Glass workshops keep asking us for a hand-pushed, air-powered lifter with a vacuum frame. One person should be able to take a pane standing in a rack, walk it to the next machine and lay it flat on the table. We'd build them to order, one customer at a time, about 60 a year. It has to carry 150 kg. Panes run from 1.2 x 1.0 m up to 2.4 x 1.6 m, clean and dry, and people will grab them up to 80 mm off centre. The pane has to keep its angle while it goes up and down.

The tables are 600 to 1,300 mm high and open underneath, with 250 mm clear. Floors are level and indoors. Every shop has air at 7 to 8 bar on a hose, but I don't want a mains lead or anything to charge. Keep the machine under 160 kg empty, because somebody has to push it. At full reach it must still stand with one and a half times the rated load.

The grip has to hold twice the pane's weight, flat or upright. If the air fails, the arm stays where it is, the pane stays on for at least five minutes, something warns the operator, and they can still get the pane down. One slip of the hand must never drop a hanging pane. We're a welding and machining shop: no moulds or casting patterns for this number, and one fitter puts each machine together.

The designer's answer:

## What the pane asks for

The pane weighs 150 x 9.81 = 1,472 N. It has to turn through 90 degrees, from rack to table. Three cases size the machine:

- **Tipping:** arm level, pane nearly upright. Its middle is then farthest forward.
- **Lifting:** full load at the top of the lift, where the cylinder's lever is short.
- **Gripping:** pane upright, held only by friction at the cups.

## Keeping a far load on a light trolley

| Choice | Alternative | Why it loses |
|---|---|---|
| Leg running forward under the table | Front wheels at the mast, with a counterweight | 150 kg x 1.64 m needs about 307 kg set 0.8 m behind; the limit is 160 kg for the whole machine |
| Arm fixed in the middle plane; the trolley is turned | Slewing column | The pane would hang 1.7 m to one side, with the wheels only 0.375 m out |
| Steered rear pair | Free castors | They swing round at each reversal and push the pane sideways at the rack |
| Parallelogram arm | Single arm with a fixed wrist | The pane would turn through the arm's 55 degrees |

The wheelbase is 1,360 mm and the front track 750. The pane's middle reaches 110 + 1,030 + 405 + 179 = 1,724 mm from the steering axis, which is 364 ahead of the front axle. The load's tipping moment is 150 x 0.364 = 55 kg m. The machine's own weight gives about 100 kg m against it (estimate), so it tips at about 275 kg.

The leg's top is 185 mm above the floor ahead of its elbow, so it passes under the tables. The front axle carries about 2.45 kN. At the elbow, 1.03 m behind the axle, that gives 2.5 kN m. On 25.8 cm³ of 80 x 60 x 5 tube with rounded corners this is 98 MPa.

The head post is 80 x 60 x 8 tube and carries about 3.0 kN m: 2.4 from the pane, the rest from the arm and frame. The slot that lets the cylinder in weakens its front wall, and stress there is about 116 MPa. Both tubes are S355.

## Lifting the pane and keeping its angle

The arm is 1,030 long and swings from -35 to +20 degrees. The cup lips travel from 522 to 1,465 mm above the floor. A 22 x 3 link of equal length, its pins 126 above the arm's, keeps the wrist upright. Its worst pull comes with the arm lowest: about 970 N m / 0.092 m = 10.6 kN, or 74 MPa in the tube beside its 6 mm tommy-bar hole. The rod ends are rated 42.5 kN.

One cylinder, 160 bore by 160 stroke, pushes under the arm. Its least lever is 151 mm.

| Axis | Needed | Available at 7 bar, less 5% for seals |
|---|---|---|
| Lift, at the top | about 1,810 N m | 2,018 N m |
| Tilt, pane upright | about 270 N m | 301 N m |
| Tilt, flat, 80 off centre | about 193 N m | 229 N m |

A 125 bore gives 1,232 N m, less than the pane alone needs (1,425). ISO 15552 bodies are too long for the space, so the cylinder is a short-series one with its rod end cut to order.

Just behind its lugs the arm bends with about 1.8 kN x 0.56 m. On 15.3 cm³ that is 66 MPa.

## Turning the pane upright

The tilt pin sits low and behind the beam, so an upright pane stays near the axle. An 80 bore cylinder pulls the pane up. A 63 bore with a 20 rod gives 186 N m, and the pane needs 255. The cap side gets only 3 bar through a limiter, which protects the rod side. Throttles in both lock valves meter air in and out.

## Gripping, and letting go only on purpose

Four 200 mm cups at -60 kPa hold 4 x 1,885 = 7.5 kN flat. Upright, with friction of 0.5, they hold 3.8 kN, 2.6 times the pane. Two cups would give only 1.3.

Cross bars slide on the beam, so the cups stand 247 to 657 from its middle. The four lips then cover 694 x 820 at the least. Each cup floats 8 mm either way on springs, so all four lips meet the glass.

The welded beam is also the vacuum reserve: 52 x 52 x 1,576 mm is 4.3 litres. A non-return valve closes it when the ejector stops, and an alarm with its own cell sounds when the vacuum is weaker than -60 kPa.

Release takes a toggle held back and a button pressed at the same time. They stand 46 mm apart, within one hand's span, so the real guard is a load sensor on the lift cylinder. It passes the signal only below 1.1 bar: once the pane is set down, or once the arm has sunk on to its lower end stop.

## Steering through the mast

A shaft in the 120 x 60 mast joins the handlebar to the rear wheels. A taper roller bearing at the foot takes the thrust, and a 6004 guides the top. A lug meets two flange screws at 72 degrees each way, before the control box reaches the lift cylinder.

## Pieces a saw, a laser and a lathe can make

| Pieces | Material | Process and what it asks |
|---|---|---|
| Mast, post, leg, arm, nose | S355 tube | Sawn; mitres instead of bends |
| Flanges, cheeks, steel lugs, levers | S355 plate | Laser-cut; fits bored after welding |
| Mast foot, gussets, steel tubes' caps | S235 plate | Laser-cut |
| Handlebar halves | S235 tube | Two bends each, then welded |
| Panel, box ends | DC01 sheet | Laser-cut; the ends have one fold |
| Steering shaft ends | S355 bar | Turned; seats ground after welding |
| Pivot pins | C45 | Turned, induction hardened, ground |
| Beam, cup holders | Aluminium 6061-T6 | Sawn and drilled |
| Sliders, cross arms | Aluminium 6063-T6 | Sawn tube; drain holes in the cross arms |

Cylinders, valves, cups, wheels, bearings, rod ends and fittings are bought.

## Tubes across moving joints

Air and vacuum run in 8 mm tube and most signals in 4 mm. The tilt and vacuum tubes arch over the head and are tied to the link. Coiled hoses follow the sliding bars. The vacuum gauge's tube crosses the steering joint in a loose bow; if cut short it would come taut at full lock.

## Assembly and service

1. Weld in jigs, paint, press in bearings and bushes.
2. Pass the steering shaft up through the mast; fit the rear wheels; bolt on the leg and head.
3. Pin in the lift cylinder, then the arm.
4. Key on the handlebar; screw in the panel with its valves already plugged to the manifold.
5. Pin wrist and link, and set the wrist plumb with the link's right- and left-hand threads.
6. Fit the tilt cradle, its cylinder, the beam, bars and cups; lay tubes, set throttles, test at 125% load with the air at 8 bar.

Pivot pins come out after removing circlips, and the lift cylinder's rear pin after loosening its two set screws as well; the shoulder pin is held by screwed flags. The steering foot has a grease nipple.

## Check against the brief

| Target | Verdict |
|---|---|
| 150 kg | Met by calculation; needs about 6.3 bar at the top of the lift |
| Panes 1.2 x 1.0 to 2.4 x 1.6 m | Sizes met, height in the rack still open: lips close to 694 x 820, or 854 x 980 of glass when 80 off centre; a flat pane clears up to 1,850 deep. Upright, the frame's middle goes no lower than 726, so a pane 1.2 high must stand at least 50 off the floor, and one 1.0 high at least 150 (726 - 80 - 500), both gripped 80 above their mid-height; whether the racks hold glass that high is a question for the buyer |
| 80 mm off centre | Met by calculation. The cups stand 310 from the beam's centre line, so a pane standing 1.0 high is just high enough (2 x 310 + 200 + 160 = 980); at 360 the lips would leave only 40. Deep panes overhang more for it. The tilt's pull is enough by calculation, to be tested at 7 bar: 229 against 193 N m flat, and about 330 against 300 at 30 degrees of tilt, where it is tightest |
| Pane keeps its angle | Met by the parallelogram: arm and link are both 1,030 between pins, offset alike at head and wrist |
| Tables 600 to 1,300, 250 clear below | Met: 522 to 1,465; leg 185 high |
| Twice the weight in grip | Met: 5.1 flat, 2.6 upright, about 2.3 upright with the pane 80 off centre; friction to be tested |
| Arm stays, pane held five minutes | Lock valves and reserve fitted; leakage to be tested |
| Warning; lowering without air | Warning missed: the alarm sounds once the vacuum weakens, while the air failure itself shows only on the pressure gauge. A whistle with its own small air reserve must sound when the supply drops; the reserve's size has to be worked out. Lowering met: a hand button on the lift's lock valve lowers the arm |
| No drop from one slip | Missed at the lower end stop: there the cylinder can be vented under a hanging pane, and one hand across toggle and button would drop it. Above the stop the load sensor prevents this; to be tested. The release button must move off the panel, out of one hand's reach of the toggle; its new place and its tubes across the steering joint have to be worked out, since a wider control box could meet the lift cylinder's valves before full lock |
| Stands at 1.5 times load | About 1.8 by estimate, 1.7 with the pane 80 off centre; to be tested |
| Under 160 kg | Met by estimate: 116 kg link by link, about 133 adding up the pieces; to be weighed |
| 7 to 8 bar, nothing to charge | Met; the alarm's cell has to be replaced in time |
| 60 a year, no moulds or patterns, one fitter | Moulds and patterns: met, every piece we make is cut, bent or machined from stock. One fitter to each machine, at 60 a year: not shown; one person has to try the assembly on the first machine, and the hours have to be taken |

Trade-offs I accept:

- There is no brake. If a pane breaks, trapped air throws the arm up, by an estimated half metre. Nobody may lean over it, and the cylinder is inspected afterwards. I accept this only with a hydraulic damper whose valve closes when the arm rises faster than its working speed; one that always resists would eat into the 208 N m that the lift has to spare at the top (2,018 - 1,810). Its force and place have to be worked out, and it adds weight.
- After release the empty frame can settle a little, more if the operator vents the cylinder too far.
- With one cup shut off, the upright grip falls below 1.9, because the pane's weight also twists the three that are left, so the full load needs all four.
- Loaded at full reach, only about 33 kg rests on the steered wheels. The machine is for level floors and a slow walk.

Still open, and not yet in the model that follows:

- No machine goes out before it has the two-handed release, the arm's damper and the air-loss whistle.

design.py (build123d, millimetres) builds the pieces and their assembly, and ends with product, the parts list, where each made piece names the folder of its shop programs. Its other words: bodies: what moves as one, the first standing still; joins: how the copies of a body hold; joints: a tree, each at 0 in the pose drawn; stops: copies that meet at the end of a range; loops: pins that close a linkage; rolls: how it runs on the floor; springs: their two ends; cables: drawn only; order: each copy with the way it comes from, and how far; show: about six seconds of the product at work; along: threaded on before the wire is fixed; carries: the load of its use; yearly: how many are made in a year; spec: the ratings, loads, sizes and flows of such a product; drives: what moves each axis; tools: tool points with their payload. Part 1 of 4:

FILE: design.py
"""Hand-pushed pneumatic glass manipulator: steered three-point trolley, air-lifted parallelogram arm, tilting four-cup frame."""

import math
from types import SimpleNamespace

from build123d import *


# ---- Axes: x along the front axle, y forward, z up; the steering axis is the z axis
WHEELBASE, TRACK, REAR_TRACK = 1360, 750, 100
STEER, STEER_LIMIT = 65, 72
SHOULDER = (110, 1474)  # y, z
ARM_LENGTH, ARM_ANGLE, ARM_RANGE = 1030, -28, (-35, 20)
LINK_OFFSET = (-20, 126)  # from each arm pin to the link's pin
LIFT_BASE = (85, 1305)  # rear pin of the lift cylinder
LIFT_PIN = (642, -160)  # its rod's pin, along the arm and below it
TILT_PIVOT = (405, -202)  # from the wrist pin; low and behind the beam, so that an upright pane stays near the axle
TILT_BASE = (50, 138)  # rear pin of the tilt cylinder, from the wrist pin
TILT_LEVER, TILT_LEVER_ANGLE, TILT_RANGE = 123, 3, 90
BEAM_Y, CUP_DROP = 45, 159  # the beam ahead of the tilt pin, and the cup lips below it
CUP_X, CUP_Y = 450, 310  # from the middle of the beam; a pane 1000 high can be gripped 80 off centre

# ---- Stock and fits
SHEET, CAP_T, LUG_T, PLATE_T, FLANGE_T = 2, 3, 8, 12, 15
MAST_TUBE, LEG_TUBE, DROP_TUBE, POST_TUBE = (120, 60, 5, 10), (80, 60, 5, 10), (80, 60, 8, 12), (80, 60, 8, 12)
ARM_TUBE, NOSE_TUBE, TILLER_TUBE = (80, 50, 3, 6), (60, 60, 4, 8), (60, 40, 3, 6)
BEAM_TUBE, CROSS_TUBE, SLEEVE_TUBE = (60, 60, 4, 6), (60, 60, 2, 4), (70, 70, 4, 6)
LINK_TUBE = STEERING_TUBE = (22, 3)  # diameter, wall
SPIGOT_L, WELD_GROOVE = 20, 2  # of their end pieces
SLIP, RUN, PRESS, WELD_PLAY = 0.02, 0.04, 0.02, 0.2  # on the diameter
LEAD, VENT_D, DRAIN_D, HOSE_D, PILOT_D = 0.5, 4, 8, 8, 4
CLEAR = {4: 4.5, 5: 5.5, 6: 6.6, 8: 9, 10: 11, 12: 13.5, 16: 17.5}
G18, G14, G38, G34 = (9.73, 0.907), (13.16, 1.337), (16.66, 1.337), (26.44, 1.814)  # ISO 228 pipe threads: diameter, pitch
CIRCLIP = {16: (1, 15.2, 3.7, 2.2), 20: (1.2, 19, 4, 2.6), 25: (1.2, 23.9, 4.4, 3), 35: (1.5, 33, 5.6, 3.9)}  # DIN 471: thickness, groove, lug, back
PIN_END, END_PLAY = 4, 0.4  # beyond a circlip's groove; beside the circlip at a turned face
FORK_PLAY = 0.8  # beside each circlip of a fork: takes up 0.6 of its tube, and 0.3 of each EN 10051 sheet
ARM_SHIM, TOP_SHIM = 1, 1.5  # picked to suit the measured weldments
B6004, B6204, B6205, B32005 = (20, 42, 12), (20, 47, 14), (25, 52, 15), (25, 47, 15)  # bore, outside, width
TOP_SEAT_D, ARM_SEAT_D, FOOT_SEAT_D = (bearing[1] - 0.024 for bearing in (B6004, B6205, B32005))  # N7
DOWEL_D, DOWEL_L, DOWEL_HOLE, FLANGE_SCREW = 8, 20, 8.2, 12  # a dowel is tight in the tapped plate and free in the other
COUNTERBORE_D, COUNTERBORE, PORT_DEPTH, BIG_PORT_DEPTH = 15, 8.5, 8, 11  # for M8 heads; tapped for G1/8 and G1/4

# ---- Wheels and leg
WHEEL_D, WHEEL_W, WHEEL_HUB, WHEEL_RIM = 150, 36, 44, 128
AXLE_Z, AXLE_D, AXLE_WALL = WHEEL_D / 2, 42, 4
STUB_COLLAR, STUB_NECK, STUB_SHOULDER_D, STUB_SPIGOT = 5, 3, 26, 30
AXLE_LENGTH = TRACK - WHEEL_HUB - 2 * (STUB_COLLAR + STUB_NECK)
LEG_Z, LEG_TIP, DROP_ANGLE, LEG_PLATE_Z = 145, WHEELBASE - 65, 48, 390
LEG_PLATE, LEG_SCREW_X, LEG_SCREW_PITCH = (120, 150), 45, 50
LEG_SCREWS = [(x, k * LEG_SCREW_PITCH) for x in (-LEG_SCREW_X, LEG_SCREW_X) for k in (-1, 0, 1)]
LEG_DOWELS = [(s * LEG_SCREW_X, s * LEG_SCREW_PITCH / 2) for s in (-1, 1)]
HANGER_R, HANGER_BACK, HANGER_FRONT, HANGER_LOW, HANGER_TOP = 33, -125, -73, 46, 92

# ---- Mast
MAST_Y, FOOT_Z, FOOT_T, FLANGE_Z = 25, 162, 25, 1086
FOOT_SEAT, FOOT_WELL_D, FOOT_WELL, FOOT_BORE, FLANGE_BORE = 14, 40, 22, 25, 37
NIPPLE_THREAD, NIPPLE_Z = 6, (FOOT_SEAT + FOOT_WELL) / 2  # on the right side
MAST_FRONT, MAST_LENGTH = MAST_Y + MAST_TUBE[0] / 2, FLANGE_Z - FOOT_Z - FOOT_T
DROP_Y = MAST_FRONT + PLATE_T + FLANGE_T
DROP_LENGTH = (LEG_PLATE_Z - LEG_Z) / math.sin(math.radians(DROP_ANGLE))
ELBOW_Y = DROP_Y + DROP_LENGTH * math.cos(math.radians(DROP_ANGLE))
FLANGE_W, FLANGE_REAR, FLANGE_FRONT, FLANGE_R = 122, -44, 130, 8
FLANGE_SCREW_X, FLANGE_SCREW_Y, FLANGE_SCREW_PITCH = 49, 4, 55  # the rear pair's heads are the steering stops
FLANGE_SCREWS = [(x, FLANGE_SCREW_Y + k * FLANGE_SCREW_PITCH) for x in (-FLANGE_SCREW_X, FLANGE_SCREW_X) for k in range(3)]
FLANGE_DOWELS = [(s * FLANGE_SCREW_X, FLANGE_SCREW_Y + (1 + s / 2) * FLANGE_SCREW_PITCH) for s in (-1, 1)]
GUSSET_TOP, GUSSET_TOE, GUSSET_H, GUSSET_X = 42, 26, 86, 10
REGULATOR_AT, REGULATOR_SCREWS = (32, 860), [(-34, -22), (34, -22)]  # y, z on the mast's left side

# ---- Steering shaft, inside the mast
KING_D, KING_Z, KING_SHOULDER = 45, 50, FOOT_Z + FOOT_SEAT - B32005[2]
KING_SEAT, KING_NECK, SPINDLE_NECK, SPINDLE_COLLAR_D, SPINDLE_COLLAR = 17, 22, 30, 24, 10
REAR_AXLE_D, SET_SCREW, AXLE_GROOVE_D, AXLE_GROOVE_W = 25, 8, 22, 8.5
SHAFT_Z = KING_SHOULDER + KING_SEAT + KING_NECK
HEAD_Z = FLANGE_Z + FLANGE_T
TOP_JOURNAL, TOP_SCREW, TOP_SCREW_DEPTH = 48, 8, 20
TOP_Z = HEAD_Z - B6004[2] - TOP_SHIM - SPINDLE_NECK
KEY, KEY_SEAT, KEY_HUB, KEY_Z = (6, 6, 32), 3.5, 2.8, 27  # DIN 6885 A; KEY_Z from the hub's foot
HUB_D, HUB_L, HUB_NECK_D, HUB_NECK, HUB_BORE_L, HUB_POCKET = 46, 124, 30, 16, 50, 30
HUB_SET_Z, STOP_LUG_Z, STOP_LUG_R = 34, 17, 54

# ---- Control box and handlebar; box coordinates: x across, y up the panel, z toward the operator
BOX_AT, BOX_SLOPE = (-70, 1185), 62
BOX_W, BOX_H, BOX_DEEP, BOX_T, BOX_BEND_R = 280, 150, 66, 3, 4
BOX_LIP, PANEL_SCREWS = 26, [(x, y) for x in (-122, 122) for y in (-48, 48)]
TILLER_Z = 1190
BAR_D, BAR_WALL, BAR_W, BAR_H, BAR_R, BAR_Z = 25, 2, 340, 250, 40, 92
BAR_STUB_D, BAR_STUB_WALL, BAR_STUB_X, BAR_STUB_Z = 22, 2, 120, 45
BAR_STUB_RISE, BAR_STUB_OUT = BAR_Z - BAR_STUB_Z, (BAR_H - BOX_H) / 2
BAR_STUB_L, BAR_STUB_ANGLE = math.hypot(BAR_STUB_RISE, BAR_STUB_OUT), math.degrees(math.atan2(BAR_STUB_RISE, BAR_STUB_OUT))
LIFT_X, TILT_X, VACUUM_X, RELEASE_X, STOP_X, VALVE_Y = -92, -46, 0, 46, 92, -12  # places on the panel; the stop has a palm's room
GAUGE_AT = (23, 48)  # the vacuum gauge
VALVE_SIZE, VALVE_DEEP, VALVE_NECK, VALVE_PORT_X, VALVE_PORT_Z, COLLET = 38, 44, 22, 10, 12, 3
LEVER_PIVOT, LEVER_L, TOGGLE_L, LEVER_SWING, BUTTON_STROKE = 12, 70, 26, 15, 4
GROMMET_HOLE, GROMMET_ROW, VENT_PITCH, VENT_PLUG_H = 12, 54, 40, 8
MANIFOLD_SIZE, MANIFOLD_Y, MANIFOLD_L, MANIFOLD_BORE = 24, -58, 218, 8
MANIFOLD_PORTS = (LIFT_X, TILT_X, VACUUM_X, STOP_X)
MANIFOLD_SCREWS, MANIFOLD_SCREW_DEPTH = [(x, MANIFOLD_Y - 7.5) for x in (-69, 69)], 7.5
OUTLETS = [x + s * VALVE_PORT_X for x in (LIFT_X, TILT_X) for s in (-1, 1)] + [VACUUM_X - VALVE_PORT_X, RELEASE_X + VALVE_PORT_X]
GROMMETS = [(x, GROMMET_ROW) for x in (*OUTLETS, GAUGE_AT[0], STOP_X)]
VENTS = [(-k * VENT_PITCH, -GROMMET_ROW) for k in range(4)]  # let the valves' exhaust out
INLET_AT, INLET_BLOCK, INLET_SCREWS = (68, -48), (50, 36, 25), (-17, 17)

# ---- Head
POST_Y, POST_TOP, POST_SLOT, POST_SLOT_Z = 75, 1400, 25, 1250
POST_Z, HEAD_REAR, CHEEK_X = HEAD_Z + FLANGE_T, POST_Y - POST_TUBE[0] / 2, POST_TUBE[1] / 2
HEAD_HOLE, CHEEK_LOW, CHEEK_TOP, CHEEK_FRONT, CHEEK_TOP_FRONT = 36, 1278, 1560, 120, 108
PIN_BOSS_D, PIN_BOSS_IN, PIN_BOSS_OUT, PIN_SET_X, MAIN_PIN = 38, 11.5, 58, 51, 25
HOUSING_REAR, HOUSING_FRONT, HOUSING_H, HOUSING_T = -65, 42, 86, 14
HOUSING_SPIGOT_D, HOUSING_SPIGOT, HOUSING_RELIEF_D, HOUSING_HOLE = 62, 11, 44, 28
HOUSING_SCREWS = [(y, z) for y in (-50, 30) for z in (-31, 31)]
LUG_X, LINK_PIN, LINK_LUG_R, LINK_LUG_REAR = 13, 20, 21, 52
EJECTOR_AT, EJECTOR, EJECTOR_SCREWS = (14, 1485), (48, 44, 22), (-10, 10)  # x, z on the head's back
GUARD_W, GUARD_H, GUARD_LIP = 52, 52, 10
INLINE, INLINE_SCREWS, INLINE_TUBE = (38, 26, 14), (-11, 11), 11  # an in-line valve's body, its screws, and its tube above them
THROTTLE_AT, LIMITER_AT = (64, 1190), (24, 38)  # on the post's left side; on the wrist's right cheek

# ---- Arm, link and lift cylinder
ARM_END, SHOULDER_BOSS_D, SHOULDER_BOSS_L, SHIM_SEAT_D, SHIM_SEAT = 38, 40, 57, 36, 0.5  # the boss's length is between its shims
WRIST_BOSS_D, WRIST_BOSS_L, WRIST_BUSH = 40, 56, (25, 28, 21.5, 35, 1.5)  # ISO 3547 flanged bush
FLAG_L, FLAG_R, FLAG_X, FLAG_SCREW, FLAG_SCREW_DEPTH, STANDOFF_D = 100, 15, 57, 10, 18, 20
ARM_LUG_FROM, ARM_LUG_TO, ARM_LUG_TOP, ARM_LUG_R, LIFT_ROD_PIN, LIFT_SHIM_D = LIFT_PIN[0] - 75, LIFT_PIN[0] + 40, -8, 30, 35, 48
LINK_THREAD, LINK_NUT_AT, LINK_END_D, LINK_END_L, LINK_END_DEPTH, TOMMY_D = (20, 1.5), 40, 28, 56, 32, 6
LINK_END_AT = LINK_NUT_AT + 10
LINK_TUBE_L, TIES = ARM_LENGTH - 2 * (LINK_END_AT + LINK_END_L), (190, 505, 820)
FOOT_REACH, FOOT_SCALLOP, TONGUE_T, TONGUE_R, TONGUE_FLARE, TONGUE_ROOT, TONGUE_BUSH = 108, 42, 20, 26, 60, 42, 28
# Short-series (SC) tie-rod air cylinders with their rod ends cut to order. Bolt squares and ports are those of ISO 15552; its longer bodies do not fit.
LIFT = SimpleNamespace(bore=160, stroke=160, wall=5, square=180, corner=16, cap=40, spigot=8, piston=30, grid=140, tie=16, tie_pitch=2, rod=40, collar=65, thread=(36, 2), shoulder=15, tip=72, port=G34, cord=4, eye=158)
TILT = SimpleNamespace(bore=80, stroke=175, wall=3.5, square=94, corner=10, cap=34, spigot=4, piston=31, grid=72, tie=10, tie_pitch=1.5, rod=25, collar=45, thread=(16, 1.5), shoulder=16, tip=32, port=G38, cord=2, eye=91)
COLLAR_L, TILT_EAR, TILT_CYLINDER_PIN = 12, 36, 16
# ISO 12240-4 and ISO 8139 rod ends: bore, ball width, eye width, eye diameter, ball diameter, centre to end, thread length
LINK_EYE, LIFT_EYE, TILT_EYE = (20, 25, 18, 50, 34.93, 78, 47), (35, 43, 28, 80, 57.15, 125, 56), (16, 21, 15, 42, 28.58, 64, 28)

# ---- Wrist and tilt
WRIST_X, WRIST_R, WRIST_TOP, WRIST_LOW, WRIST_FRONT, BRIDGE_FROM, BRIDGE_TO = 30, 40, 66, -118, 80, -15, 47
NOSE_SLOPE, NOSE_LENGTH, NOSE_MITRE, NOSE_TIP_MITRE = 11, 375, 36, 45
NOSE_PIN_AHEAD, NOSE_PIN_LOW, EAR_X, EAR_R, EAR_FROM, EAR_TO = 23, 54, 14, 22, -70, 6  # the tilt pin from the middle of the tip, and its ears
NOSE_BOSS_D, NOSE_BOSS_L, TILT_PIN, TILT_BUSH = 34, 62, 20, (20, 26, 20, 32, 3)
LEVER_X, LEVER_HUB_R, LEVER_TIP_R, SPACER_D, SPACER_L = 34.5, 22, 18, 22, 23.5
LEVER_CREST = (30, 58, 14)  # y, z and radius of the corner that covers the nose's tip
PAD_DROP, PAD, PAD_SCREW_X, PAD_SCREW_DEPTH = 24, (144, 108), 58, 20
BEAM_LUG = (PAD[0], 20, 30)
PAD_SCREW_Y = (BEAM_TUBE[1] + BEAM_LUG[1]) / 2

# ---- Suction frame, from the tilt pin
BEAM_L, BEAM_Z = 1576, -PAD_DROP - LUG_T - BEAM_TUBE[0] / 2
BOSS_D, BOSS_L, ALARM_X, TEE_X, INLET_X = 24, 12, 110, -130, 200
BEAM_CAP, BEAM_CAP_T, BEAM_DRAIN_Z, STOP_SCREW_AT, STOP_SCREW_DEPTH = 55, 15, -16, 9, 12  # the cap's weld lies inside the beam's outline
SLEEVE_IN, SLEEVE_L, SLEEVE_PLAY, KNOB_X = -35, 170, (SLEEVE_TUBE[0] - BEAM_TUBE[0]) / 2 - SLEEVE_TUBE[2], 90  # from the cross bar's middle
KNOB_THREAD, KNOB_PITCH, KNOB_STUD, KNOB_BOSS_D, CLAMP_PAD_D, CLAMP_PAD_HOLE, CLAMP_PAD_T = 8, 1.25, 16, 50, 40, 41, 4
BRANCH_X, BRANCH = 70, (30, 75, 25)  # wider than the slider, so that the ball valves can be turned in
HOLDER, HOLDER_Z, HOLDER_SCREW_X, HOLDER_SCREW_Z, GUIDE_BUSH = (60, 30, 68), 4, 20, -4, (16, 18, 17, 24, 1)
CROSS_ARM_L, CROSS_DRAIN = CUP_Y - HOLDER[1] / 2 - PLATE_T - SLEEVE_TUBE[0] / 2, 16
CUP_D, CUP_H, CUP_DEPTH, CUP_TRAVEL = 200, 36, 18, 8
STEM_D, STEM_BORE, STEM_L, STEM_THREADS, STEM_PITCH = 16, 8, 156, (36, 28), 1.5  # threads: below, above
SEAT_AF, SEAT_T, SEAT_D, SEAT_BORE, SEAT_THREAD = 24, 6, 19.5, 16.5, 16
SPRING_D, SPRING_WIRE, SPRING_L, SPRING_FREE, SPRING_COILS = 24, 2, 24, 36, 3.5

UP, DOWN = (Align.CENTER, Align.CENTER, Align.MIN), (Align.CENTER, Align.CENTER, Align.MAX)
CUT = Mode.SUBTRACT


def polar(length, angle):
    return length * math.cos(math.radians(angle)), length * math.sin(math.radians(angle))


def round_about(*corners):
    """A plate's outline, anticlockwise round circles (x, y, r); r = 0 is a sharp corner."""
    flanks = []
    for (xa, ya, ra), (xb, yb, rb) in zip(corners, corners[1:] + corners[:1]):
        out = math.atan2(yb - ya, xb - xa) - math.acos((ra - rb) / math.hypot(xb - xa, yb - ya))
        normal = Vector(math.cos(out), math.sin(out))
        flanks.append((Vector(xa, ya) + normal * ra, Vector(xb, yb) + normal * rb))
    edges = []
    for (start, end), (following, _) in zip(flanks, flanks[1:] + flanks[:1]):
        edges.append(Edge.make_line(start, end))
        if (following - end).length > 1e-6:
            edges.append(Edge.make_tangent_arc(end, end - start, following))
    return Face(Wire(edges))


def half_section(*points):
    """Half of a round piece's section, from (radius, z) corners."""
    return Face(Wire.make_polygon([(r, 0, z) for r, z in points]))


def rims(builder, z):
    return builder.edges().filter_by(GeomType.CIRCLE).filter_by(lambda e: abs(e.arc_center.Z - z) < 1e-4 and abs(e.normal().Z) > 0.99).sort_by(SortBy.RADIUS)


def pin_mouths(builder):
    """Both edges of each pin's hole in a plate."""
    return builder.edges().filter_by(GeomType.CIRCLE).filter_by(lambda e: e.is_closed and 2 * e.radius > TILT_CYLINDER_PIN - 1)


def box_tube(section, length, start=0, end=0):
    """Rectangular tube along z, its height along x; start and end are the mitres."""
    high, wide, wall, radius = section
    with BuildPart() as tube:
        with BuildSketch(Plane.XY.offset(-high)):
            RectangleRounded(high, wide, radius)
            RectangleRounded(high - 2 * wall, wide - 2 * wall, radius - wall, mode=CUT)
        extrude(amount=length + 2 * high)
        split(bisect_by=Plane.XY.rotated((0, -start, 0)), keep=Keep.TOP)
        split(bisect_by=Plane((0, 0, length), z_dir=Plane.XY.rotated((0, -end, 0)).z_dir), keep=Keep.BOTTOM)
    return tube.part


def round_tube(d, wall, length):
    with BuildPart() as tube:
        Cylinder(d / 2, length, align=UP)
        Cylinder(d / 2 - wall, length, align=UP, mode=CUT)
    return tube.part


def tube_cap(section):
    high, wide, _, radius = section
    with BuildPart() as cap:
        with BuildSketch():
            RectangleRounded(high, wide, radius)
            Circle(VENT_D / 2, mode=CUT)  # vents the tube while it is welded
        extrude(amount=CAP_T)
    return cap.part


def sleeve(d, bore, length):
    with BuildPart() as boss:
        Cylinder(d / 2, length)
        Hole(bore / 2)
        chamfer(boss.edges().filter_by(GeomType.CIRCLE), LEAD)
    return boss.part


def clip_groove(d, z):
    """Section of a DIN 471 groove that begins at z and runs away from z = 0."""
    thick, groove = CIRCLIP[d][:2]
    far = z + math.copysign(thick + 0.1, z)
    return half_section((groove / 2, z), (d, z), (d, far), (groove / 2, far))


def past_clip(d, play=END_PLAY):
    return play + CIRCLIP[d][0] + 0.1 + PIN_END


def clip_pin(d, grip):
    """A pivot pin with a circlip at each end."""
    with BuildPart() as pin:
        Cylinder((d - RUN) / 2, grip + 2 * past_clip(d, FORK_PLAY))
        chamfer(pin.edges().filter_by(GeomType.CIRCLE), 2 * LEAD)
        for side in (-1, 1):
            revolve(clip_groove(d, side * (grip / 2 + FORK_PLAY)), Axis.Z, mode=CUT)
    return pin.part


# ---------------------------------------------------------------- Leg and front axle
def make_leg():
    return box_tube(LEG_TUBE, LEG_TIP - ELBOW_Y, start=DROP_ANGLE / 2)


def make_leg_drop():
    return box_tube(DROP_TUBE, DROP_LENGTH, start=-DROP_ANGLE, end=-DROP_ANGLE / 2)


def make_leg_cap():
    return tube_cap(LEG_TUBE)


def leg_joint_plate(hole, dowel, thick):
    with BuildPart() as plate:
        with BuildSketch():
            RectangleRounded(*LEG_PLATE, 6)
            with Locations(*LEG_SCREWS):
                Circle(hole / 2, mode=CUT)
            with Locations(*LEG_DOWELS):
                Circle(dowel / 2, mode=CUT)
        extrude(amount=thick)
    return plate.part


def make_leg_plate():
    return leg_joint_plate(FLANGE_SCREW, DOWEL_D, FLANGE_T)


def make_axle_hanger():
    with BuildPart() as hanger:
        extrude(round_about((0, 0, HANGER_R), (HANGER_FRONT, HANGER_TOP, 6), (HANGER_BACK, HANGER_TOP, 6), (HANGER_BACK, HANGER_LOW, 6)), LUG_T)
        Hole((AXLE_D + 2 * WELD_PLAY) / 2)
    return hanger.part


def make_front_axle():
    with BuildPart() as axle:
        add(round_tube(AXLE_D, AXLE_WALL, AXLE_LENGTH))
        with Locations(Location((AXLE_D / 2, 0, AXLE_LENGTH / 2), (0, 90, 0))):
            Hole(VENT_D / 2, 2 * AXLE_WALL)  # weld vent, on the neutral axis
    return axle.part


def make_axle_stub():
    shoulder, d = STUB_COLLAR + STUB_NECK, B6204[0]
    with BuildPart() as stub:
        Cylinder((AXLE_D - 2 * AXLE_WALL - WELD_PLAY) / 2, STUB_SPIGOT, align=DOWN)
        Cylinder(AXLE_D / 2, STUB_COLLAR, align=UP)
        Cylinder(STUB_SHOULDER_D / 2, shoulder, align=UP)
        Cylinder((d - SLIP) / 2, shoulder + WHEEL_HUB + past_clip(d), align=UP)
        ends = stub.edges().group_by(Axis.Z)
        chamfer(ends[0] + ends[-1], 2 * LEAD)
        revolve(clip_groove(d, shoulder + WHEEL_HUB + END_PLAY), Axis.Z, mode=CUT)
    return stub.part


# ---------------------------------------------------------------- Mast
def make_mast():
    with BuildPart() as mast:
        add(box_tube(MAST_TUBE, MAST_LENGTH))
        with Locations(*[Location((REGULATOR_AT[0] + y - MAST_Y, MAST_TUBE[1] / 2, REGULATOR_AT[1] + z - FOOT_Z - FOOT_T), (90, 0, 0)) for y, z in REGULATOR_SCREWS]):
            Hole(5 / 2, 2 * MAST_TUBE[2])  # M5, for the regulator
    return mast.part


def make_mast_foot():
    with BuildPart() as foot:
        with BuildSketch():
            with Locations((0, MAST_Y)):
                RectangleRounded(MAST_TUBE[1], MAST_TUBE[0], MAST_TUBE[3])
        extrude(amount=-FOOT_T)
        CounterBoreHole(FOOT_BORE / 2, FOOT_SEAT_D / 2, FOOT_SEAT)  # N7 seat of the 32005 cup
        Hole(FOOT_WELL_D / 2, FOOT_WELL)  # holds the grease above the rollers
        chamfer(rims(foot, 0)[-1], LEAD)
        with Locations(Location((0, 0, -NIPPLE_Z), (0, -90, 0))):
            Cylinder(NIPPLE_THREAD / 2, MAST_TUBE[1], align=UP, mode=CUT)
    return foot.part


def flange_outline():
    return round_about(*[(x * (FLANGE_W / 2 - FLANGE_R), y, FLANGE_R) for x, y in ((-1, FLANGE_REAR + FLANGE_R), (1, FLANGE_REAR + FLANGE_R), (1, FLANGE_FRONT - FLANGE_R), (-1, FLANGE_FRONT - FLANGE_R))])


def make_mast_flange():
    with BuildPart() as flange:
        extrude(flange_outline(), -FLANGE_T)
        CounterBoreHole(FLANGE_BORE / 2, TOP_SEAT_D / 2, B6004[2])  # N7 seat of the 6004
        chamfer(rims(flange, 0)[-1], LEAD)
        with Locations(*FLANGE_SCREWS):
            Hole(FLANGE_SCREW / 2)
        with Locations(*FLANGE_DOWELS):
            Hole(DOWEL_D / 2)
    return flange.part


def make_mast_plate():
    return leg_joint_plate(CLEAR[FLANGE_SCREW], DOWEL_HOLE, PLATE_T)


def make_gusset():
    with BuildPart() as gusset:
        extrude(round_about((0, 0, 0), (0, -GUSSET_H, 0), (GUSSET_TOE - 4, 4 - GUSSET_H, 4), (GUSSET_TOP, 0, 0)), LUG_T)
    return gusset.part


# ---------------------------------------------------------------- Steering
SPIGOT_D = STEERING_TUBE[0] - 2 * STEERING_TUBE[1] - WELD_PLAY


def make_king_pin():
    shoulder = KING_SHOULDER - KING_Z
    with BuildPart() as pin:
        Cylinder(KING_D / 2, shoulder, align=UP)
        with Locations((0, 0, shoulder)):
            Cylinder((B32005[0] + PRESS) / 2, KING_SEAT, align=UP)  # n6 seat of the 32005 cone
            with Locations((0, 0, KING_SEAT)):
                Cone((B32005[0] + PRESS) / 2, STEERING_TUBE[0] / 2, 4 * LEAD, align=UP)  # leads the cone on
            Cylinder(STEERING_TUBE[0] / 2, KING_SEAT + KING_NECK, align=UP)
            Cylinder(SPIGOT_D / 2, KING_SEAT + KING_NECK + SPIGOT_L, align=UP)
        chamfer([rims(pin, z)[-1] for z in (0, shoulder, SHAFT_Z - KING_Z + SPIGOT_L)], 2 * LEAD)
        chamfer(rims(pin, SHAFT_Z - KING_Z)[-1], WELD_GROOVE)
        with Locations(Location((0, 0, AXLE_Z - KING_Z), (0, 90, 0))):
            Hole(REAR_AXLE_D / 2)
        Cylinder(SET_SCREW / 2, AXLE_Z - KING_Z, align=UP, mode=CUT)
    return pin.part


def make_steering_tube():
    with BuildPart() as tube:
        add(round_tube(*STEERING_TUBE, TOP_Z - SHAFT_Z))
        with Locations(Location((0, 0, (TOP_Z - SHAFT_Z) / 2), (0, 90, 0))):
            Hole(VENT_D / 2)
    return tube.part


def make_top_spindle():
    top = HEAD_Z + TOP_JOURNAL - TOP_Z
    with BuildPart() as spindle:
        Cylinder(SPIGOT_D / 2, SPIGOT_L, align=DOWN)
        Cylinder(STEERING_TUBE[0] / 2, SPINDLE_NECK, align=UP)
        with Locations((0, 0, SPINDLE_NECK)):
            Cylinder(SPINDLE_COLLAR_D / 2, SPINDLE_COLLAR, align=DOWN)
        Cylinder((B6004[0] - SLIP / 2) / 2, top, align=UP)  # h6, for the 6004 and the tiller hub
        chamfer([rims(spindle, z)[-1] for z in (-SPIGOT_L, top)], 2 * LEAD)
        chamfer(rims(spindle, 0)[-1], WELD_GROOVE)
        with BuildSketch(Plane.YZ.offset(KEY_SEAT - B6004[0] / 2)):
            with Locations((0, HEAD_Z + KEY_Z - TOP_Z)):
                SlotOverall(KEY[2], KEY[0], rotation=90)
        extrude(amount=-KEY[1], mode=CUT)
        with Locations((0, 0, top)):
            Hole(TOP_SCREW / 2, TOP_SCREW_DEPTH)
    return spindle.part


def make_rear_axle():
    d, outer = B6204[0], (REAR_TRACK + WHEEL_HUB) / 2
    with BuildPart() as axle:
        Cylinder((REAR_AXLE_D - SLIP) / 2, REAR_TRACK - WHEEL_HUB)
        chamfer(axle.edges().filter_by(GeomType.CIRCLE), LEAD)
        Cylinder((d - SLIP) / 2, 2 * (outer + past_clip(d)))
        ends = axle.edges().group_by(Axis.Z)
        chamfer(ends[0] + ends[-1], 2 * LEAD)
        for side in (-1, 1):
            revolve(clip_groove(d, side * (outer + END_PLAY)), Axis.Z, mode=CUT)
        revolve(half_section(*[(r / 2, z * AXLE_GROOVE_W / 2) for r, z in ((AXLE_GROOVE_D, -1), (KING_D, -1), (KING_D, 1), (AXLE_GROOVE_D, 1))]), Axis.Z, mode=CUT)  # takes the set screw's tip
    return axle.part


def make_tiller_hub():
    with BuildPart() as hub:
        Cylinder(HUB_NECK_D / 2, HUB_NECK, align=UP)
        with Locations((0, 0, HUB_NECK)):
            Cylinder(HUB_D / 2, HUB_L - HUB_NECK, align=UP)
        with Locations((0, 0, HUB_L)):
            CounterBoreHole(B6004[0] / 2, HUB_POCKET / 2, HUB_L - HUB_BORE_L)
        chamfer([rims(hub, 0)[0], rims(hub, HUB_L)[-1]], LEAD)
        Box(B6004[0] / 2 + KEY_HUB, KEY[0], HUB_BORE_L, align=(Align.MAX, Align.CENTER, Align.MIN), mode=CUT)  # keyway
        with Locations(Location((0, 0, HUB_SET_Z), (0, -90, 0))):
            Cylinder(SET_SCREW / 2, HUB_D, align=UP, mode=CUT)
    return hub.part


def make_stop_lug():
    """Its flanks meet the heads of the rear flange screws at full lock."""
    across, ahead = polar(1, STEER_LIMIT)
    wide = 2 * (FLANGE_SCREW_X * across + FLANGE_SCREW_Y * ahead) - SOCKET_HEAD[FLANGE_SCREW][0]
    with BuildPart() as lug:
        with BuildSketch() as outline:
            Rectangle(round(wide, 1), STOP_LUG_R, align=(Align.CENTER, Align.MAX))
            fillet(outline.vertices().group_by(Axis.Y)[0], 3)
            Circle(HUB_D / 2, mode=CUT)
        extrude(amount=PLATE_T)
    return lug.part


TILLER_L = -BOX_AT[0] - (TILLER_Z - BOX_AT[1]) / math.tan(math.radians(BOX_SLOPE))
TILLER_START = 10  # sawn end, from the steering axis, before it is coped


def make_tiller():
    with BuildPart() as tiller:
        with Locations((0, 0, TILLER_START)):
            add(box_tube(TILLER_TUBE, TILLER_L - TILLER_START, end=BOX_SLOPE - 90))
        with Locations(Rotation(0, 90, 0)):
            Hole(HUB_D / 2)  # coped to the hub
    return tiller.part


def make_control_box():
    outer = BOX_BEND_R + BOX_T
    with BuildPart() as box:
        with BuildSketch(Plane.YZ) as channel:
            Rectangle(BOX_H, BOX_DEEP, align=(Align.CENTER, Align.MIN))
            with Locations((0, BOX_T)):
                Rectangle(BOX_H - 2 * BOX_T, BOX_DEEP, align=(Align.CENTER, Align.MIN), mode=CUT)
            fillet(channel.vertices().group_by(Axis.Y)[1], BOX_BEND_R)
            fillet(channel.vertices().group_by(Axis.Y)[0], outer)
        extrude(amount=BOX_W / 2, both=True)
        with Locations(*GROMMETS, *VENTS):
            Hole(GROMMET_HOLE / 2)
        with Locations(*[(INLET_AT[0] + x, INLET_AT[1]) for x in INLET_SCREWS]):
            Hole(CLEAR[5] / 2)
        Hole(VENT_D / 2)  # vents the tiller
    return box.part


END_HALF, CLINCH_HOLE = BOX_H / 2 - BOX_T - WELD_PLAY, 6.4


def make_box_end():
    """Welded into the channel; its lip carries the panel. x runs inward from the outer face."""
    low = BOX_T + WELD_PLAY
    with BuildPart() as end:
        with BuildSketch(Plane.XZ) as angle:
            Polygon((0, low), (SHEET, low), (SHEET, BOX_DEEP - SHEET), (BOX_LIP, BOX_DEEP - SHEET), (BOX_LIP, BOX_DEEP), (0, BOX_DEEP), align=None)
            fillet(angle.vertices().sort_by_distance((SHEET, BOX_DEEP - SHEET))[0], SHEET)
            fillet(angle.vertices().sort_by_distance((0, BOX_DEEP))[0], 2 * SHEET)
        extrude(amount=END_HALF, both=True)
        fillet(end.edges().filter_by(Axis.X).group_by(Axis.Z)[0], BOX_BEND_R)
        with Locations(*[(BOX_W / 2 - x, y) for x, y in PANEL_SCREWS if x > 0]):
            Hole(CLINCH_HOLE / 2)
    return end.part


VALVE_XS = (*MANIFOLD_PORTS, RELEASE_X)


def make_panel():
    with BuildPart() as panel:
        with BuildSketch():
            RectangleRounded(BOX_W - 2 * SHEET, BOX_H, 4)
            with Locations(*[(x, VALVE_Y) for x in VALVE_XS]):
                Circle((VALVE_NECK + 0.5) / 2, mode=CUT)  # IEC 60947-5-1 cut-out, 22.5
            with Locations(*PANEL_SCREWS, *MANIFOLD_SCREWS):
                Circle(CLEAR[5] / 2, mode=CUT)
            with Locations(GAUGE_AT):
                Circle(CLEAR[12] / 2, mode=CUT)  # passes the gauge's G1/4 stud
        extrude(amount=SHEET)
    return panel.part


def make_handlebar_half():
    with BuildPart() as bar:
        with BuildLine() as path:
            FilletPolyline((0, -BAR_H / 2), (BAR_W / 2, -BAR_H / 2), (BAR_W / 2, BAR_H / 2), (0, BAR_H / 2), radius=BAR_R)
        with BuildSketch(Plane.YZ):
            with Locations((-BAR_H / 2, 0)):
                Circle(BAR_D / 2)
                Circle(BAR_D / 2 - BAR_WALL, mode=CUT)
        sweep(path=path.line)
    return bar.part


BAR_STUB_SAWN = BAR_STUB_L - 5


def make_handlebar_stub():
    with BuildPart() as stub:
        with Locations((0, 0, -BAR_STUB_D)):
            add(round_tube(BAR_STUB_D, BAR_STUB_WALL, BAR_STUB_SAWN + BAR_STUB_D))
        split(bisect_by=Plane.XY.rotated((0, -BAR_STUB_ANGLE, 0)), keep=Keep.TOP)
        with Locations(Location((0, 0, BAR_STUB_L), (90, 0, 0))):
            Hole(BAR_D / 2)  # coped to the handlebar
    return stub.part


def make_manifold():
    """One gallery, fed by the stop valve; the valves plug on to it."""
    half = MANIFOLD_SIZE / 2
    with BuildPart() as block:
        Box(MANIFOLD_L, MANIFOLD_SIZE, MANIFOLD_SIZE)
        for side in (-1, 1):
            with Locations(Location((side * MANIFOLD_L / 2, 0, 0), (0, 90 * side, 0))):
                CounterBoreHole(MANIFOLD_BORE / 2, G18[0] / 2, PORT_DEPTH)
        with Locations(*[Location((x, half, 0), (-90, 0, 0)) for x in MANIFOLD_PORTS]):
            Cylinder(G18[0] / 2, PORT_DEPTH, align=DOWN, mode=CUT)
            Cylinder((G18[0] - G18[1]) / 2, half, align=DOWN, mode=CUT)
        with Locations(*[(x, y - MANIFOLD_Y, half) for x, y in MANIFOLD_SCREWS]):
            Cylinder(5 / 2, MANIFOLD_SCREW_DEPTH, align=DOWN, mode=CUT)
    return block.part


def make_inlet_block():
    wide, high, thick = INLET_BLOCK
    with BuildPart() as block:
        Box(wide, high, thick)
        for side in (-1, 1):
            with Locations(Location((0, side * high / 2, 0), (-90 * side, 0, 0))):
                CounterBoreHole(HOSE_D / 2, G14[0] / 2, BIG_PORT_DEPTH)
        with Locations(*[(x, 0) for x in INLET_SCREWS]):
            Hole(5 / 2)
    return block.part


# ---------------------------------------------------------------- Head
def make_head_flange():
    with BuildPart() as flange:
        extrude(flange_outline(), FLANGE_T)
        Hole(HEAD_HOLE / 2)
        with Locations(*FLANGE_SCREWS):
            Hole(CLEAR[FLANGE_SCREW] / 2)
        with Locations(*FLANGE_DOWELS):
            Hole(DOWEL_HOLE / 2)
    return flange.part


def make_post():
    length = POST_TOP - POST_Z
    with BuildPart() as post:
        add(box_tube(POST_TUBE, length))
        with BuildSketch(Plane.YZ.offset(POST_TUBE[0] / 2)):  # lets the cylinder's tongue in
            SlotCenterPoint((0, length), (0, POST_SLOT_Z - POST_Z), POST_SLOT)
        extrude(amount=-2 * POST_TUBE[2], mode=CUT)
        with Locations(Location((LIFT_BASE[0] - POST_Y, 0, LIFT_BASE[1] - POST_Z), (90, 0, 0))):
            Hole((PIN_BOSS_D + WELD_PLAY) / 2)
        with Locations(*[Location((THROTTLE_AT[0] + y - POST_Y, CHEEK_X, THROTTLE_AT[1] - POST_Z), (90, 0, 0)) for y in INLINE_SCREWS]):
            Hole(4 / 2, 2 * POST_TUBE[2])  # M4, for the lift's throttle
    return post.part


def make_head_cheek():
    """Origin on the shoulder pin."""
    y, z = SHOULDER
    rear, front, half = HEAD_REAR - y, CHEEK_FRONT - y, HOUSING_H / 2
    with BuildPart() as cheek:
        with BuildSketch() as outline:
            Polygon((rear, CHEEK_LOW - z), (front, CHEEK_LOW - z), (front, -half - 8), (HOUSING_FRONT, -half), (HOUSING_FRONT, half), (front, half + 8), (CHEEK_TOP_FRONT - y, CHEEK_TOP - z), (rear, CHEEK_TOP - z), align=None)
            fillet(outline.vertices().filter_by_position(Axis.Y, -2 * half, 2 * half), 6)
        extrude(amount=PLATE_T)
        Hole(HOUSING_SPIGOT_D / 2)
        with Locations(*HOUSING_SCREWS):
            Hole(8 / 2)
        with Locations((LIFT_BASE[0] - y, LIFT_BASE[1] - z)):
            Hole((PIN_BOSS_D + 2 * WELD_PLAY) / 2)
    return cheek.part


def make_head_back():
    with BuildPart() as back:
        Box(2 * CHEEK_X, CHEEK_TOP - POST_TOP, LUG_T, align=(Align.CENTER, Align.MIN, Align.MIN))
        with Locations(*[(EJECTOR_AT[0], EJECTOR_AT[1] + z - POST_TOP) for z in EJECTOR_SCREWS]):
            Hole(5 / 2)
    return back.part


def make_head_top():
    with BuildPart() as top:
        with BuildSketch():
            Rectangle(2 * (CHEEK_X + PLATE_T), CHEEK_TOP_FRONT - HEAD_REAR, align=(Align.CENTER, Align.MIN))
        extrude(amount=PLATE_T)
    return top.part


def make_link_lug():
    """Origin on the link's pin."""
    y, low = SHOULDER[0] + LINK_OFFSET[0], CHEEK_TOP + PLATE_T - SHOULDER[1] - LINK_OFFSET[1]
    with BuildPart() as lug:
        extrude(round_about((0, 0, LINK_LUG_R), (LINK_LUG_REAR - y, low, 0), (CHEEK_TOP_FRONT - y, low, 0)), LUG_T)
        Hole(LINK_PIN / 2)
        chamfer(pin_mouths(lug), LEAD)
    return lug.part


def make_pin_boss():
    with BuildPart() as boss:
        add(sleeve(PIN_BOSS_D, MAIN_PIN, PIN_BOSS_OUT - PIN_BOSS_IN))
        with Locations(Location((0, 0, PIN_SET_X - (PIN_BOSS_IN + PIN_BOSS_OUT) / 2), (90, 0, 0))):
            Cylinder(6 / 2, PIN_BOSS_D, align=UP, mode=CUT)  # M6 set screw, keeps the pin from turning
    return boss.part


HOUSING_SEAT = CHEEK_X + PLATE_T - SHOULDER_BOSS_L / 2 - ARM_SHIM - B6205[2]  # the seat's floor; z = 0 lies on the cheek, +z is inward


def make_bearing_housing():
    with BuildPart() as housing:
        with BuildSketch():
            with Locations(((HOUSING_REAR + HOUSING_FRONT) / 2, 0)):
                RectangleRounded(HOUSING_FRONT - HOUSING_REAR, HOUSING_H, 4)
        extrude(amount=-HOUSING_T)
        Cylinder((HOUSING_SPIGOT_D - RUN) / 2, HOUSING_SPIGOT, align=UP)
        with Locations((0, 0, HOUSING_SPIGOT)):
            CounterBoreHole(HOUSING_HOLE / 2, ARM_SEAT_D / 2, HOUSING_SPIGOT - HOUSING_SEAT)  # N7 seat of the 6205
            Hole(HOUSING_RELIEF_D / 2, HOUSING_SPIGOT - HOUSING_SEAT + 1)
        chamfer(rims(housing, HOUSING_SPIGOT), LEAD)
        with Locations(*[Location((*at, -HOUSING_T), (180, 0, 0)) for at in HOUSING_SCREWS]):
            CounterBoreHole(CLEAR[8] / 2, COUNTERBORE_D / 2, COUNTERBORE)
    return housing.part


def make_ejector_guard():
    with BuildPart() as guard:
        with BuildSketch(Plane.YZ) as channel:
            Rectangle(GUARD_H, GUARD_LIP, align=(Align.CENTER, Align.MIN))
            with Locations((0, SHEET)):
                Rectangle(GUARD_H - 2 * SHEET, GUARD_LIP, align=(Align.CENTER, Align.MIN), mode=CUT)
            fillet(channel.vertices().group_by(Axis.Y)[1], SHEET)
            fillet(channel.vertices().group_by(Axis.Y)[0], 2 * SHEET)
        extrude(amount=GUARD_W / 2, both=True)
        with Locations(*[(0, y) for y in EJECTOR_SCREWS]):
            Hole(CLEAR[5] / 2)
    return guard.part


# ---------------------------------------------------------------- Arm and link
ARM_HOLES = ((0, SHOULDER_BOSS_D), (FLAG_L, STANDOFF_D), (ARM_LENGTH, WRIST_BOSS_D))


def make_arm():
    with BuildPart() as arm:
        with Locations((0, 0, -ARM_END)):
            add(box_tube(ARM_TUBE, ARM_LENGTH + 2 * ARM_END))
        for z, d in ARM_HOLES:
            with Locations(Location((0, 0, z), (90, 0, 0))):
                Hole((d + WELD_PLAY) / 2)
    return arm.part


def make_arm_cap():
    return tube_cap(ARM_TUBE)


def make_shoulder_boss():
    """A recess in each end keeps a shim in place until the pin comes."""
    half = SHOULDER_BOSS_L / 2 + SHIM_SEAT
    with BuildPart() as boss:
        Cylinder(SHOULDER_BOSS_D / 2, 2 * half)
        with Locations(Pos(Z=half), Location((0, 0, -half), (180, 0, 0))):
            CounterBoreHole(MAIN_PIN / 2, SHIM_SEAT_D / 2, SHIM_SEAT)
        chamfer([edge for side in (-1, 1) for edge in (rims(boss, side * half)[-1], rims(boss, side * SHOULDER_BOSS_L / 2)[0])], LEAD)
    return boss.part


def make_wrist_boss():
    return sleeve(WRIST_BOSS_D, WRIST_BUSH[1], WRIST_BOSS_L)


def flag_bar(d):
    with BuildPart() as bar:
        Cylinder(d / 2, 2 * FLAG_X)
        chamfer(bar.edges().filter_by(GeomType.CIRCLE), 2 * LEAD)
        with Locations(Pos(Z=FLAG_X), Location((0, 0, -FLAG_X), (180, 0, 0))):
            Hole(FLAG_SCREW / 2, FLAG_SCREW_DEPTH)
    return bar.part


def make_shoulder_pin():
    return flag_bar(MAIN_PIN - SLIP)


def make_flag_post():
    return flag_bar(STANDOFF_D)


def make_pin_flag():
    """Keeps the shoulder pin in, and turns it with the arm."""
    with BuildPart() as flag:
        extrude(round_about((0, 0, FLAG_R), (FLAG_L, 0, FLAG_R - 2)), LUG_T)
        with Locations((0, 0), (FLAG_L, 0)):
            Hole(CLEAR[FLAG_SCREW] / 2)
    return flag.part


def make_arm_lug():
    with BuildPart() as lug:
        extrude(round_about((*LIFT_PIN, ARM_LUG_R), (ARM_LUG_TO, ARM_LUG_TOP, 8), (ARM_LUG_FROM, ARM_LUG_TOP, 8)), LUG_T)
        with Locations(LIFT_PIN):
            Hole(LIFT_ROD_PIN / 2)
        chamfer(pin_mouths(lug), LEAD)
    return lug.part


def make_link_tube():
    with BuildPart() as tube:
        add(round_tube(*LINK_TUBE, LINK_TUBE_L))
        with Locations(Location((0, 0, 2 * SPIGOT_L), (90, 0, 0))):
            Hole(TOMMY_D / 2)  # for a tommy bar, to set the wrist plumb
    return tube.part


def link_end():
    with BuildPart() as end:
        Cylinder(LINK_END_D / 2, LINK_END_L, align=DOWN)
        chamfer(rims(end, -LINK_END_L), (LINK_END_D - LINK_TUBE[0]) / 2)
        Cylinder(SPIGOT_D / 2, LINK_END_L + SPIGOT_L, align=DOWN)
        chamfer([rims(end, z)[-1] for z in (0, -LINK_END_L - SPIGOT_L)], 2 * LEAD)
        Hole(LINK_THREAD[0] / 2, LINK_END_DEPTH)
    return end.part


def make_link_end_right():
    return link_end()


def make_link_end_left():
    return link_end()


def make_cylinder_foot():
    with BuildPart() as foot:
        with BuildSketch():
            RectangleRounded(LIFT.square, LIFT.square, LIFT.corner)
            with GridLocations(LIFT.grid, LIFT.grid, 2, 2):  # ISO 15552, 160 bore
                Circle(CLEAR[LIFT.tie] / 2, mode=CUT)
            with PolarLocations(LIFT.square / 2, 4):
                Circle(FOOT_SCALLOP, mode=CUT)
        extrude(amount=PLATE_T)
    return foot.part


def make_cylinder_tongue():
    with BuildPart() as tongue:
        with BuildSketch():
            Circle(TONGUE_R)
            Polygon((0, -TONGUE_R), (TONGUE_FLARE, -TONGUE_R), (FOOT_REACH, -TONGUE_ROOT), (FOOT_REACH, TONGUE_ROOT), (TONGUE_FLARE, TONGUE_R), (0, TONGUE_R), align=None)
        extrude(amount=TONGUE_T)
        Hole(TONGUE_BUSH / 2)
    return tongue.part


def make_lift_base_pin():
    return clip_pin(MAIN_PIN, 2 * PIN_BOSS_OUT)


def make_lift_rod_pin():
    return clip_pin(LIFT_ROD_PIN, ARM_TUBE[1] + 2 * LUG_T)


def make_lift_shim():
    """Welded inside each of the arm's lugs; the pair centres the rod end."""
    return round_tube(LIFT_SHIM_D, (LIFT_SHIM_D - LIFT_ROD_PIN) / 2 - WELD_PLAY, CAP_T)


def make_link_pin():
    return clip_pin(LINK_PIN, 2 * (LUG_X + LUG_T))


# ---------------------------------------------------------------- Wrist and tilt; origin on the wrist pin
def make_wrist_cheek():
    with BuildPart() as cheek:
        extrude(round_about((0, 0, WRIST_R), (-18, WRIST_LOW + 4, 12), (WRIST_FRONT - 8, WRIST_LOW, 8), (WRIST_FRONT - 8, -20, 8), (BRIDGE_TO, WRIST_TOP, 0), (BRIDGE_FROM, WRIST_TOP, 0)), LUG_T)
        Hole(MAIN_PIN / 2)
        chamfer(pin_mouths(cheek), LEAD)
        with Locations(*[(LIMITER_AT[0] + y, LIMITER_AT[1]) for y in INLINE_SCREWS]):
            Hole(4 / 2)  # M4, for the tilt's pressure limiter on either side
    return cheek.part


def make_wrist_bridge():
    with BuildPart() as bridge:
        Box(2 * (WRIST_X + LUG_T), BRIDGE_TO - BRIDGE_FROM, PLATE_T, align=(Align.CENTER, Align.MIN, Align.MIN))
    return bridge.part


def make_wrist_lug():
    low = WRIST_TOP + PLATE_T
    with BuildPart() as lug:
        extrude(round_about((*LINK_OFFSET, LINK_LUG_R), (BRIDGE_FROM, low, 0), (BRIDGE_TO - 4, low, 0), (*TILT_BASE, TILT_CYLINDER_PIN)), LUG_T)
        with Locations(LINK_OFFSET):
            Hole(LINK_PIN / 2)
        with Locations(TILT_BASE):
            Hole(TILT_CYLINDER_PIN / 2)
        chamfer(pin_mouths(lug), LEAD)
    return lug.part


def make_nose():
    """Along z from its rear end; the tip slopes away under the tilt cylinder's rod."""
    return box_tube(NOSE_TUBE, NOSE_LENGTH, start=NOSE_MITRE - NOSE_SLOPE, end=-NOSE_TIP_MITRE)


def make_nose_cap():
    return tube_cap((math.floor(NOSE_TUBE[0] / math.cos(math.radians(NOSE_TIP_MITRE))), *NOSE_TUBE[1:]))

def make_nose_ear():
    """Hangs the tilt pin's boss under the nose. Origin on the pin."""
    top = NOSE_PIN_LOW - NOSE_TUBE[0] / 2
    with BuildPart() as ear:
        extrude(round_about((0, 0, EAR_R), (EAR_TO, top, 0), (EAR_FROM, top, 0)), LUG_T)
        Hole((NOSE_BOSS_D + WELD_PLAY) / 2)
    return ear.part


def make_nose_boss():
    return sleeve(NOSE_BOSS_D, TILT_BUSH[1], NOSE_BOSS_L)


LEVER_TIP = polar(TILT_LEVER, TILT_LEVER_ANGLE)


def make_tilt_lever():
    with BuildPart() as lever:
        extrude(round_about((0, 0, LEVER_HUB_R), (BEAM_Y - PAD[1] / 2, -PAD_DROP, 0), (BEAM_Y + PAD[1] / 2, -PAD_DROP, 0), (*LEVER_TIP, LEVER_TIP_R), LEVER_CREST), LUG_T)
        Hole(TILT_PIN / 2)
        with Locations(LEVER_TIP):
            Hole(TILT_CYLINDER_PIN / 2)
        chamfer(pin_mouths(lever), LEAD)
    return lever.part


def make_tilt_pad():
    with BuildPart() as pad:
        with BuildSketch():
            RectangleRounded(*PAD, 8)
            with GridLocations(2 * PAD_SCREW_X, 2 * PAD_SCREW_Y, 2, 2):
                Circle(CLEAR[10] / 2, mode=CUT)
        extrude(amount=LUG_T)
    return pad.part


def make_wrist_pin():
    return clip_pin(MAIN_PIN, 2 * (WRIST_X + LUG_T))


def make_tilt_pin():
    return clip_pin(TILT_PIN, 2 * (LEVER_X + LUG_T))


def make_tilt_base_pin():
    return clip_pin(TILT_CYLINDER_PIN, 2 * (LUG_X + LUG_T))


def make_tilt_rod_pin():
    return clip_pin(TILT_CYLINDER_PIN, 2 * (LEVER_X + LUG_T))


def make_eye_spacer():
    """Welded inside each tilt lever; the pair centres the rod end."""
    return sleeve(SPACER_D, TILT_CYLINDER_PIN + WELD_PLAY, SPACER_L)


# ---------------------------------------------------------------- Suction frame
BEAM_PORTS = ((ALARM_X, 0), (TEE_X, 90), (INLET_X, -90), (-INLET_X, -90))  # x, and the turn about the beam from upward


def make_beam():
    """Along x. With its caps welded on it is the vacuum reserve, 4.3 litres."""
    with BuildPart() as beam:
        with Locations(Location((-BEAM_L / 2, 0, 0), (0, 90, 0))):
            add(box_tube(BEAM_TUBE, BEAM_L))
        with Locations(*[Location((x, 0, 0), (turn, 0, 0)) for x, turn in BEAM_PORTS]):
            Cylinder(HOSE_D / 2, BEAM_TUBE[0], align=UP, mode=CUT)
    return beam.part


def make_beam_cap():
    with BuildPart() as cap:
        with BuildSketch():
            RectangleRounded(BEAM_CAP, BEAM_CAP, BEAM_TUBE[3] / 2)
            with Locations((0, BEAM_DRAIN_Z)):
                Circle(G14[0] / 2, mode=CUT)  # drains and rinses the beam when it is anodised, and is plugged afterwards
        extrude(amount=BEAM_CAP_T)
        with Locations(Location((0, BEAM_CAP / 2, STOP_SCREW_AT), (-90, 0, 0))):
            Hole(6 / 2, STOP_SCREW_DEPTH)  # M6, for the slider's stop screw
    return cap.part


def make_beam_lug():
    """Welded to each side of the beam, flush with its top; the tilt pad is screwed down on it."""
    with BuildPart() as lug:
        Box(*BEAM_LUG, align=DOWN)
        with GridLocations(2 * PAD_SCREW_X, 0, 2, 1):
            Hole(10 / 2, PAD_SCREW_DEPTH)
    return lug.part


def make_port_boss():
    return sleeve(BOSS_D, G14[0], BOSS_L)


def make_knob_boss():
    return sleeve(KNOB_BOSS_D, KNOB_THREAD, BOSS_L)


def make_clamp_pad():
    """Lies in the slider's wall, and spreads the knob's thrust over the beam's thin wall."""
    with BuildPart() as pad:
        Cylinder(CLAMP_PAD_D / 2, CLAMP_PAD_T, align=DOWN)
    return pad.part


def make_slider():
    with BuildPart() as slider:
        with Locations(Location((SLEEVE_IN, 0, 0), (0, 90, 0))):
            add(box_tube(SLEEVE_TUBE, SLEEVE_L))
        with Locations((KNOB_X, 0, 0)):
            Cylinder(CLAMP_PAD_HOLE / 2, SLEEVE_TUBE[0], align=DOWN, mode=CUT)
    return slider.part


def make_cross_arm():
    """Its holes vent it for welding and drain it after anodising: through both walls at the root, underneath at the tip."""
    with BuildPart() as arm:
        add(box_tube(CROSS_TUBE, CROSS_ARM_L))
        with Locations(Location((0, 0, CROSS_DRAIN), (0, 90, 0))):
            Hole(DRAIN_D / 2)
        with Locations(Location((0, 0, CROSS_ARM_L - CROSS_DRAIN), (0, -90, 0))):
            Cylinder(DRAIN_D / 2, CROSS_TUBE[0], align=UP, mode=CUT)
    return arm.part


def make_cross_cap():
    with BuildPart() as cap:
        with BuildSketch():
            RectangleRounded(CROSS_TUBE[0], CROSS_TUBE[1], CROSS_TUBE[3])
            with Locations(*[(s * HOLDER_SCREW_X, HOLDER_Z + HOLDER_SCREW_Z) for s in (-1, 1)]):
                Circle(8 / 2, mode=CUT)
        extrude(amount=PLATE_T)
    return cap.part


def make_branch_block():
    long, wide, high = BRANCH
    with BuildPart() as block:
        Box(long, wide, high)
        for side in (-1, 1):
            with Locations(Location((0, side * wide / 2, 0), (-90 * side, 0, 0))):
                CounterBoreHole(HOSE_D / 2, G14[0] / 2, BIG_PORT_DEPTH)
        with Locations(Location((-long / 2, 0, 0), (0, -90, 0))):
            Cylinder(G18[0] / 2, PORT_DEPTH, align=DOWN, mode=CUT)
            Cylinder(MANIFOLD_BORE / 2, long / 2, align=DOWN, mode=CUT)
    return block.part


def make_cup_holder():
    with BuildPart() as holder:
        Box(*HOLDER)
        Hole(GUIDE_BUSH[1] / 2)
        chamfer(holder.edges().filter_by(GeomType.CIRCLE), LEAD)
        with Locations(*[Location((s * HOLDER_SCREW_X, HOLDER[1] / 2, HOLDER_SCREW_Z), (-90, 0, 0)) for s in (-1, 1)]):
            CounterBoreHole(CLEAR[8] / 2, COUNTERBORE_D / 2, COUNTERBORE)
    return holder.part


def make_cup_stem():
    with BuildPart() as stem:
        Cylinder(STEM_D / 2, STEM_L, align=UP)
        chamfer(stem.edges().filter_by(GeomType.CIRCLE), 2 * LEAD)
        with Locations((0, 0, STEM_L)):
            CounterBoreHole(STEM_BORE / 2, G18[0] / 2, PORT_DEPTH)
    return stem.part


def make_spring_seat():
    """A nut that seats a spring; its sleeve ends the stem's travel and carries the load."""
    length = SEAT_T + SPRING_L - CUP_TRAVEL
    with BuildPart() as seat:
        with BuildSketch():
            RegularPolygon(SEAT_AF / 2, 6, major_radius=False)
        extrude(amount=SEAT_T)
        Cylinder(SEAT_D / 2, length, align=UP)
        with Locations((0, 0, length)):
            CounterBoreHole(STEM_D / 2, SEAT_BORE / 2, length - SEAT_THREAD)
    return seat.part


def make_cup_spring():
    return round_tube(SPRING_D, SPRING_WIRE, SPRING_L)


# ---------------------------------------------------------------- Bought: fasteners
SOCKET_HEAD = {4: (7, 3), 5: (8.5, 4), 6: (10, 5), 8: (13, 6), 10: (16, 8), 12: (18, 10), 16: (24, 14)}  # ISO 4762: head, key
BUTTON_HEAD = {5: (9.5, 2.75, 3), 10: (17.5, 5.5, 6)}  # ISO 7380: head, height, key


def cap_screw(d, length):
    head, key = SOCKET_HEAD[d]
    with BuildPart() as screw:
        Cylinder(head / 2, d, align=UP)
        Cylinder(d / 2, length, align=DOWN)
        chamfer(rims(screw, d) + rims(screw, -length), 0.6)
        with BuildSketch(Plane.XY.offset(d)):
            RegularPolygon(key / 2, 6, major_radius=False)
        extrude(amount=-0.55 * d, mode=CUT)
    return screw.part


def button_screw(d, length):
    head, high, key = BUTTON_HEAD[d]
    with BuildPart() as screw:
        with BuildSketch(Plane.XZ):
            with BuildLine():
                Polyline((0.4 * d, high), (0, high), (0, -length), (d / 2 - 0.6, -length), (d / 2, 0.6 - length), (d / 2, 0), (head / 2, 0), (head / 2, 0.15 * high))
                RadiusArc((0.4 * d, high), (head / 2, 0.15 * high), d)
            make_face()
        revolve(axis=Axis.Z)
        with BuildSketch(Plane.XY.offset(high)):
            RegularPolygon(key / 2, 6, major_radius=False)
        extrude(amount=-0.6 * high, mode=CUT)
    return screw.part


def hex_nut(d, flats, high):
    with BuildPart() as nut:
        with BuildSketch():
            RegularPolygon(flats / 2, 6, major_radius=False)
        extrude(amount=high)
        bevel = 0.06 * flats
        revolve(half_section((d / 2, 0), (0.49 * flats, 0), (0.6 * flats, bevel), (0.6 * flats, high - bevel), (0.49 * flats, high), (d / 2, high)), Axis.Z, mode=Mode.INTERSECT)
    return nut.part


def washer(bore, d, thick):
    return round_tube(d, (d - bore) / 2, thick)
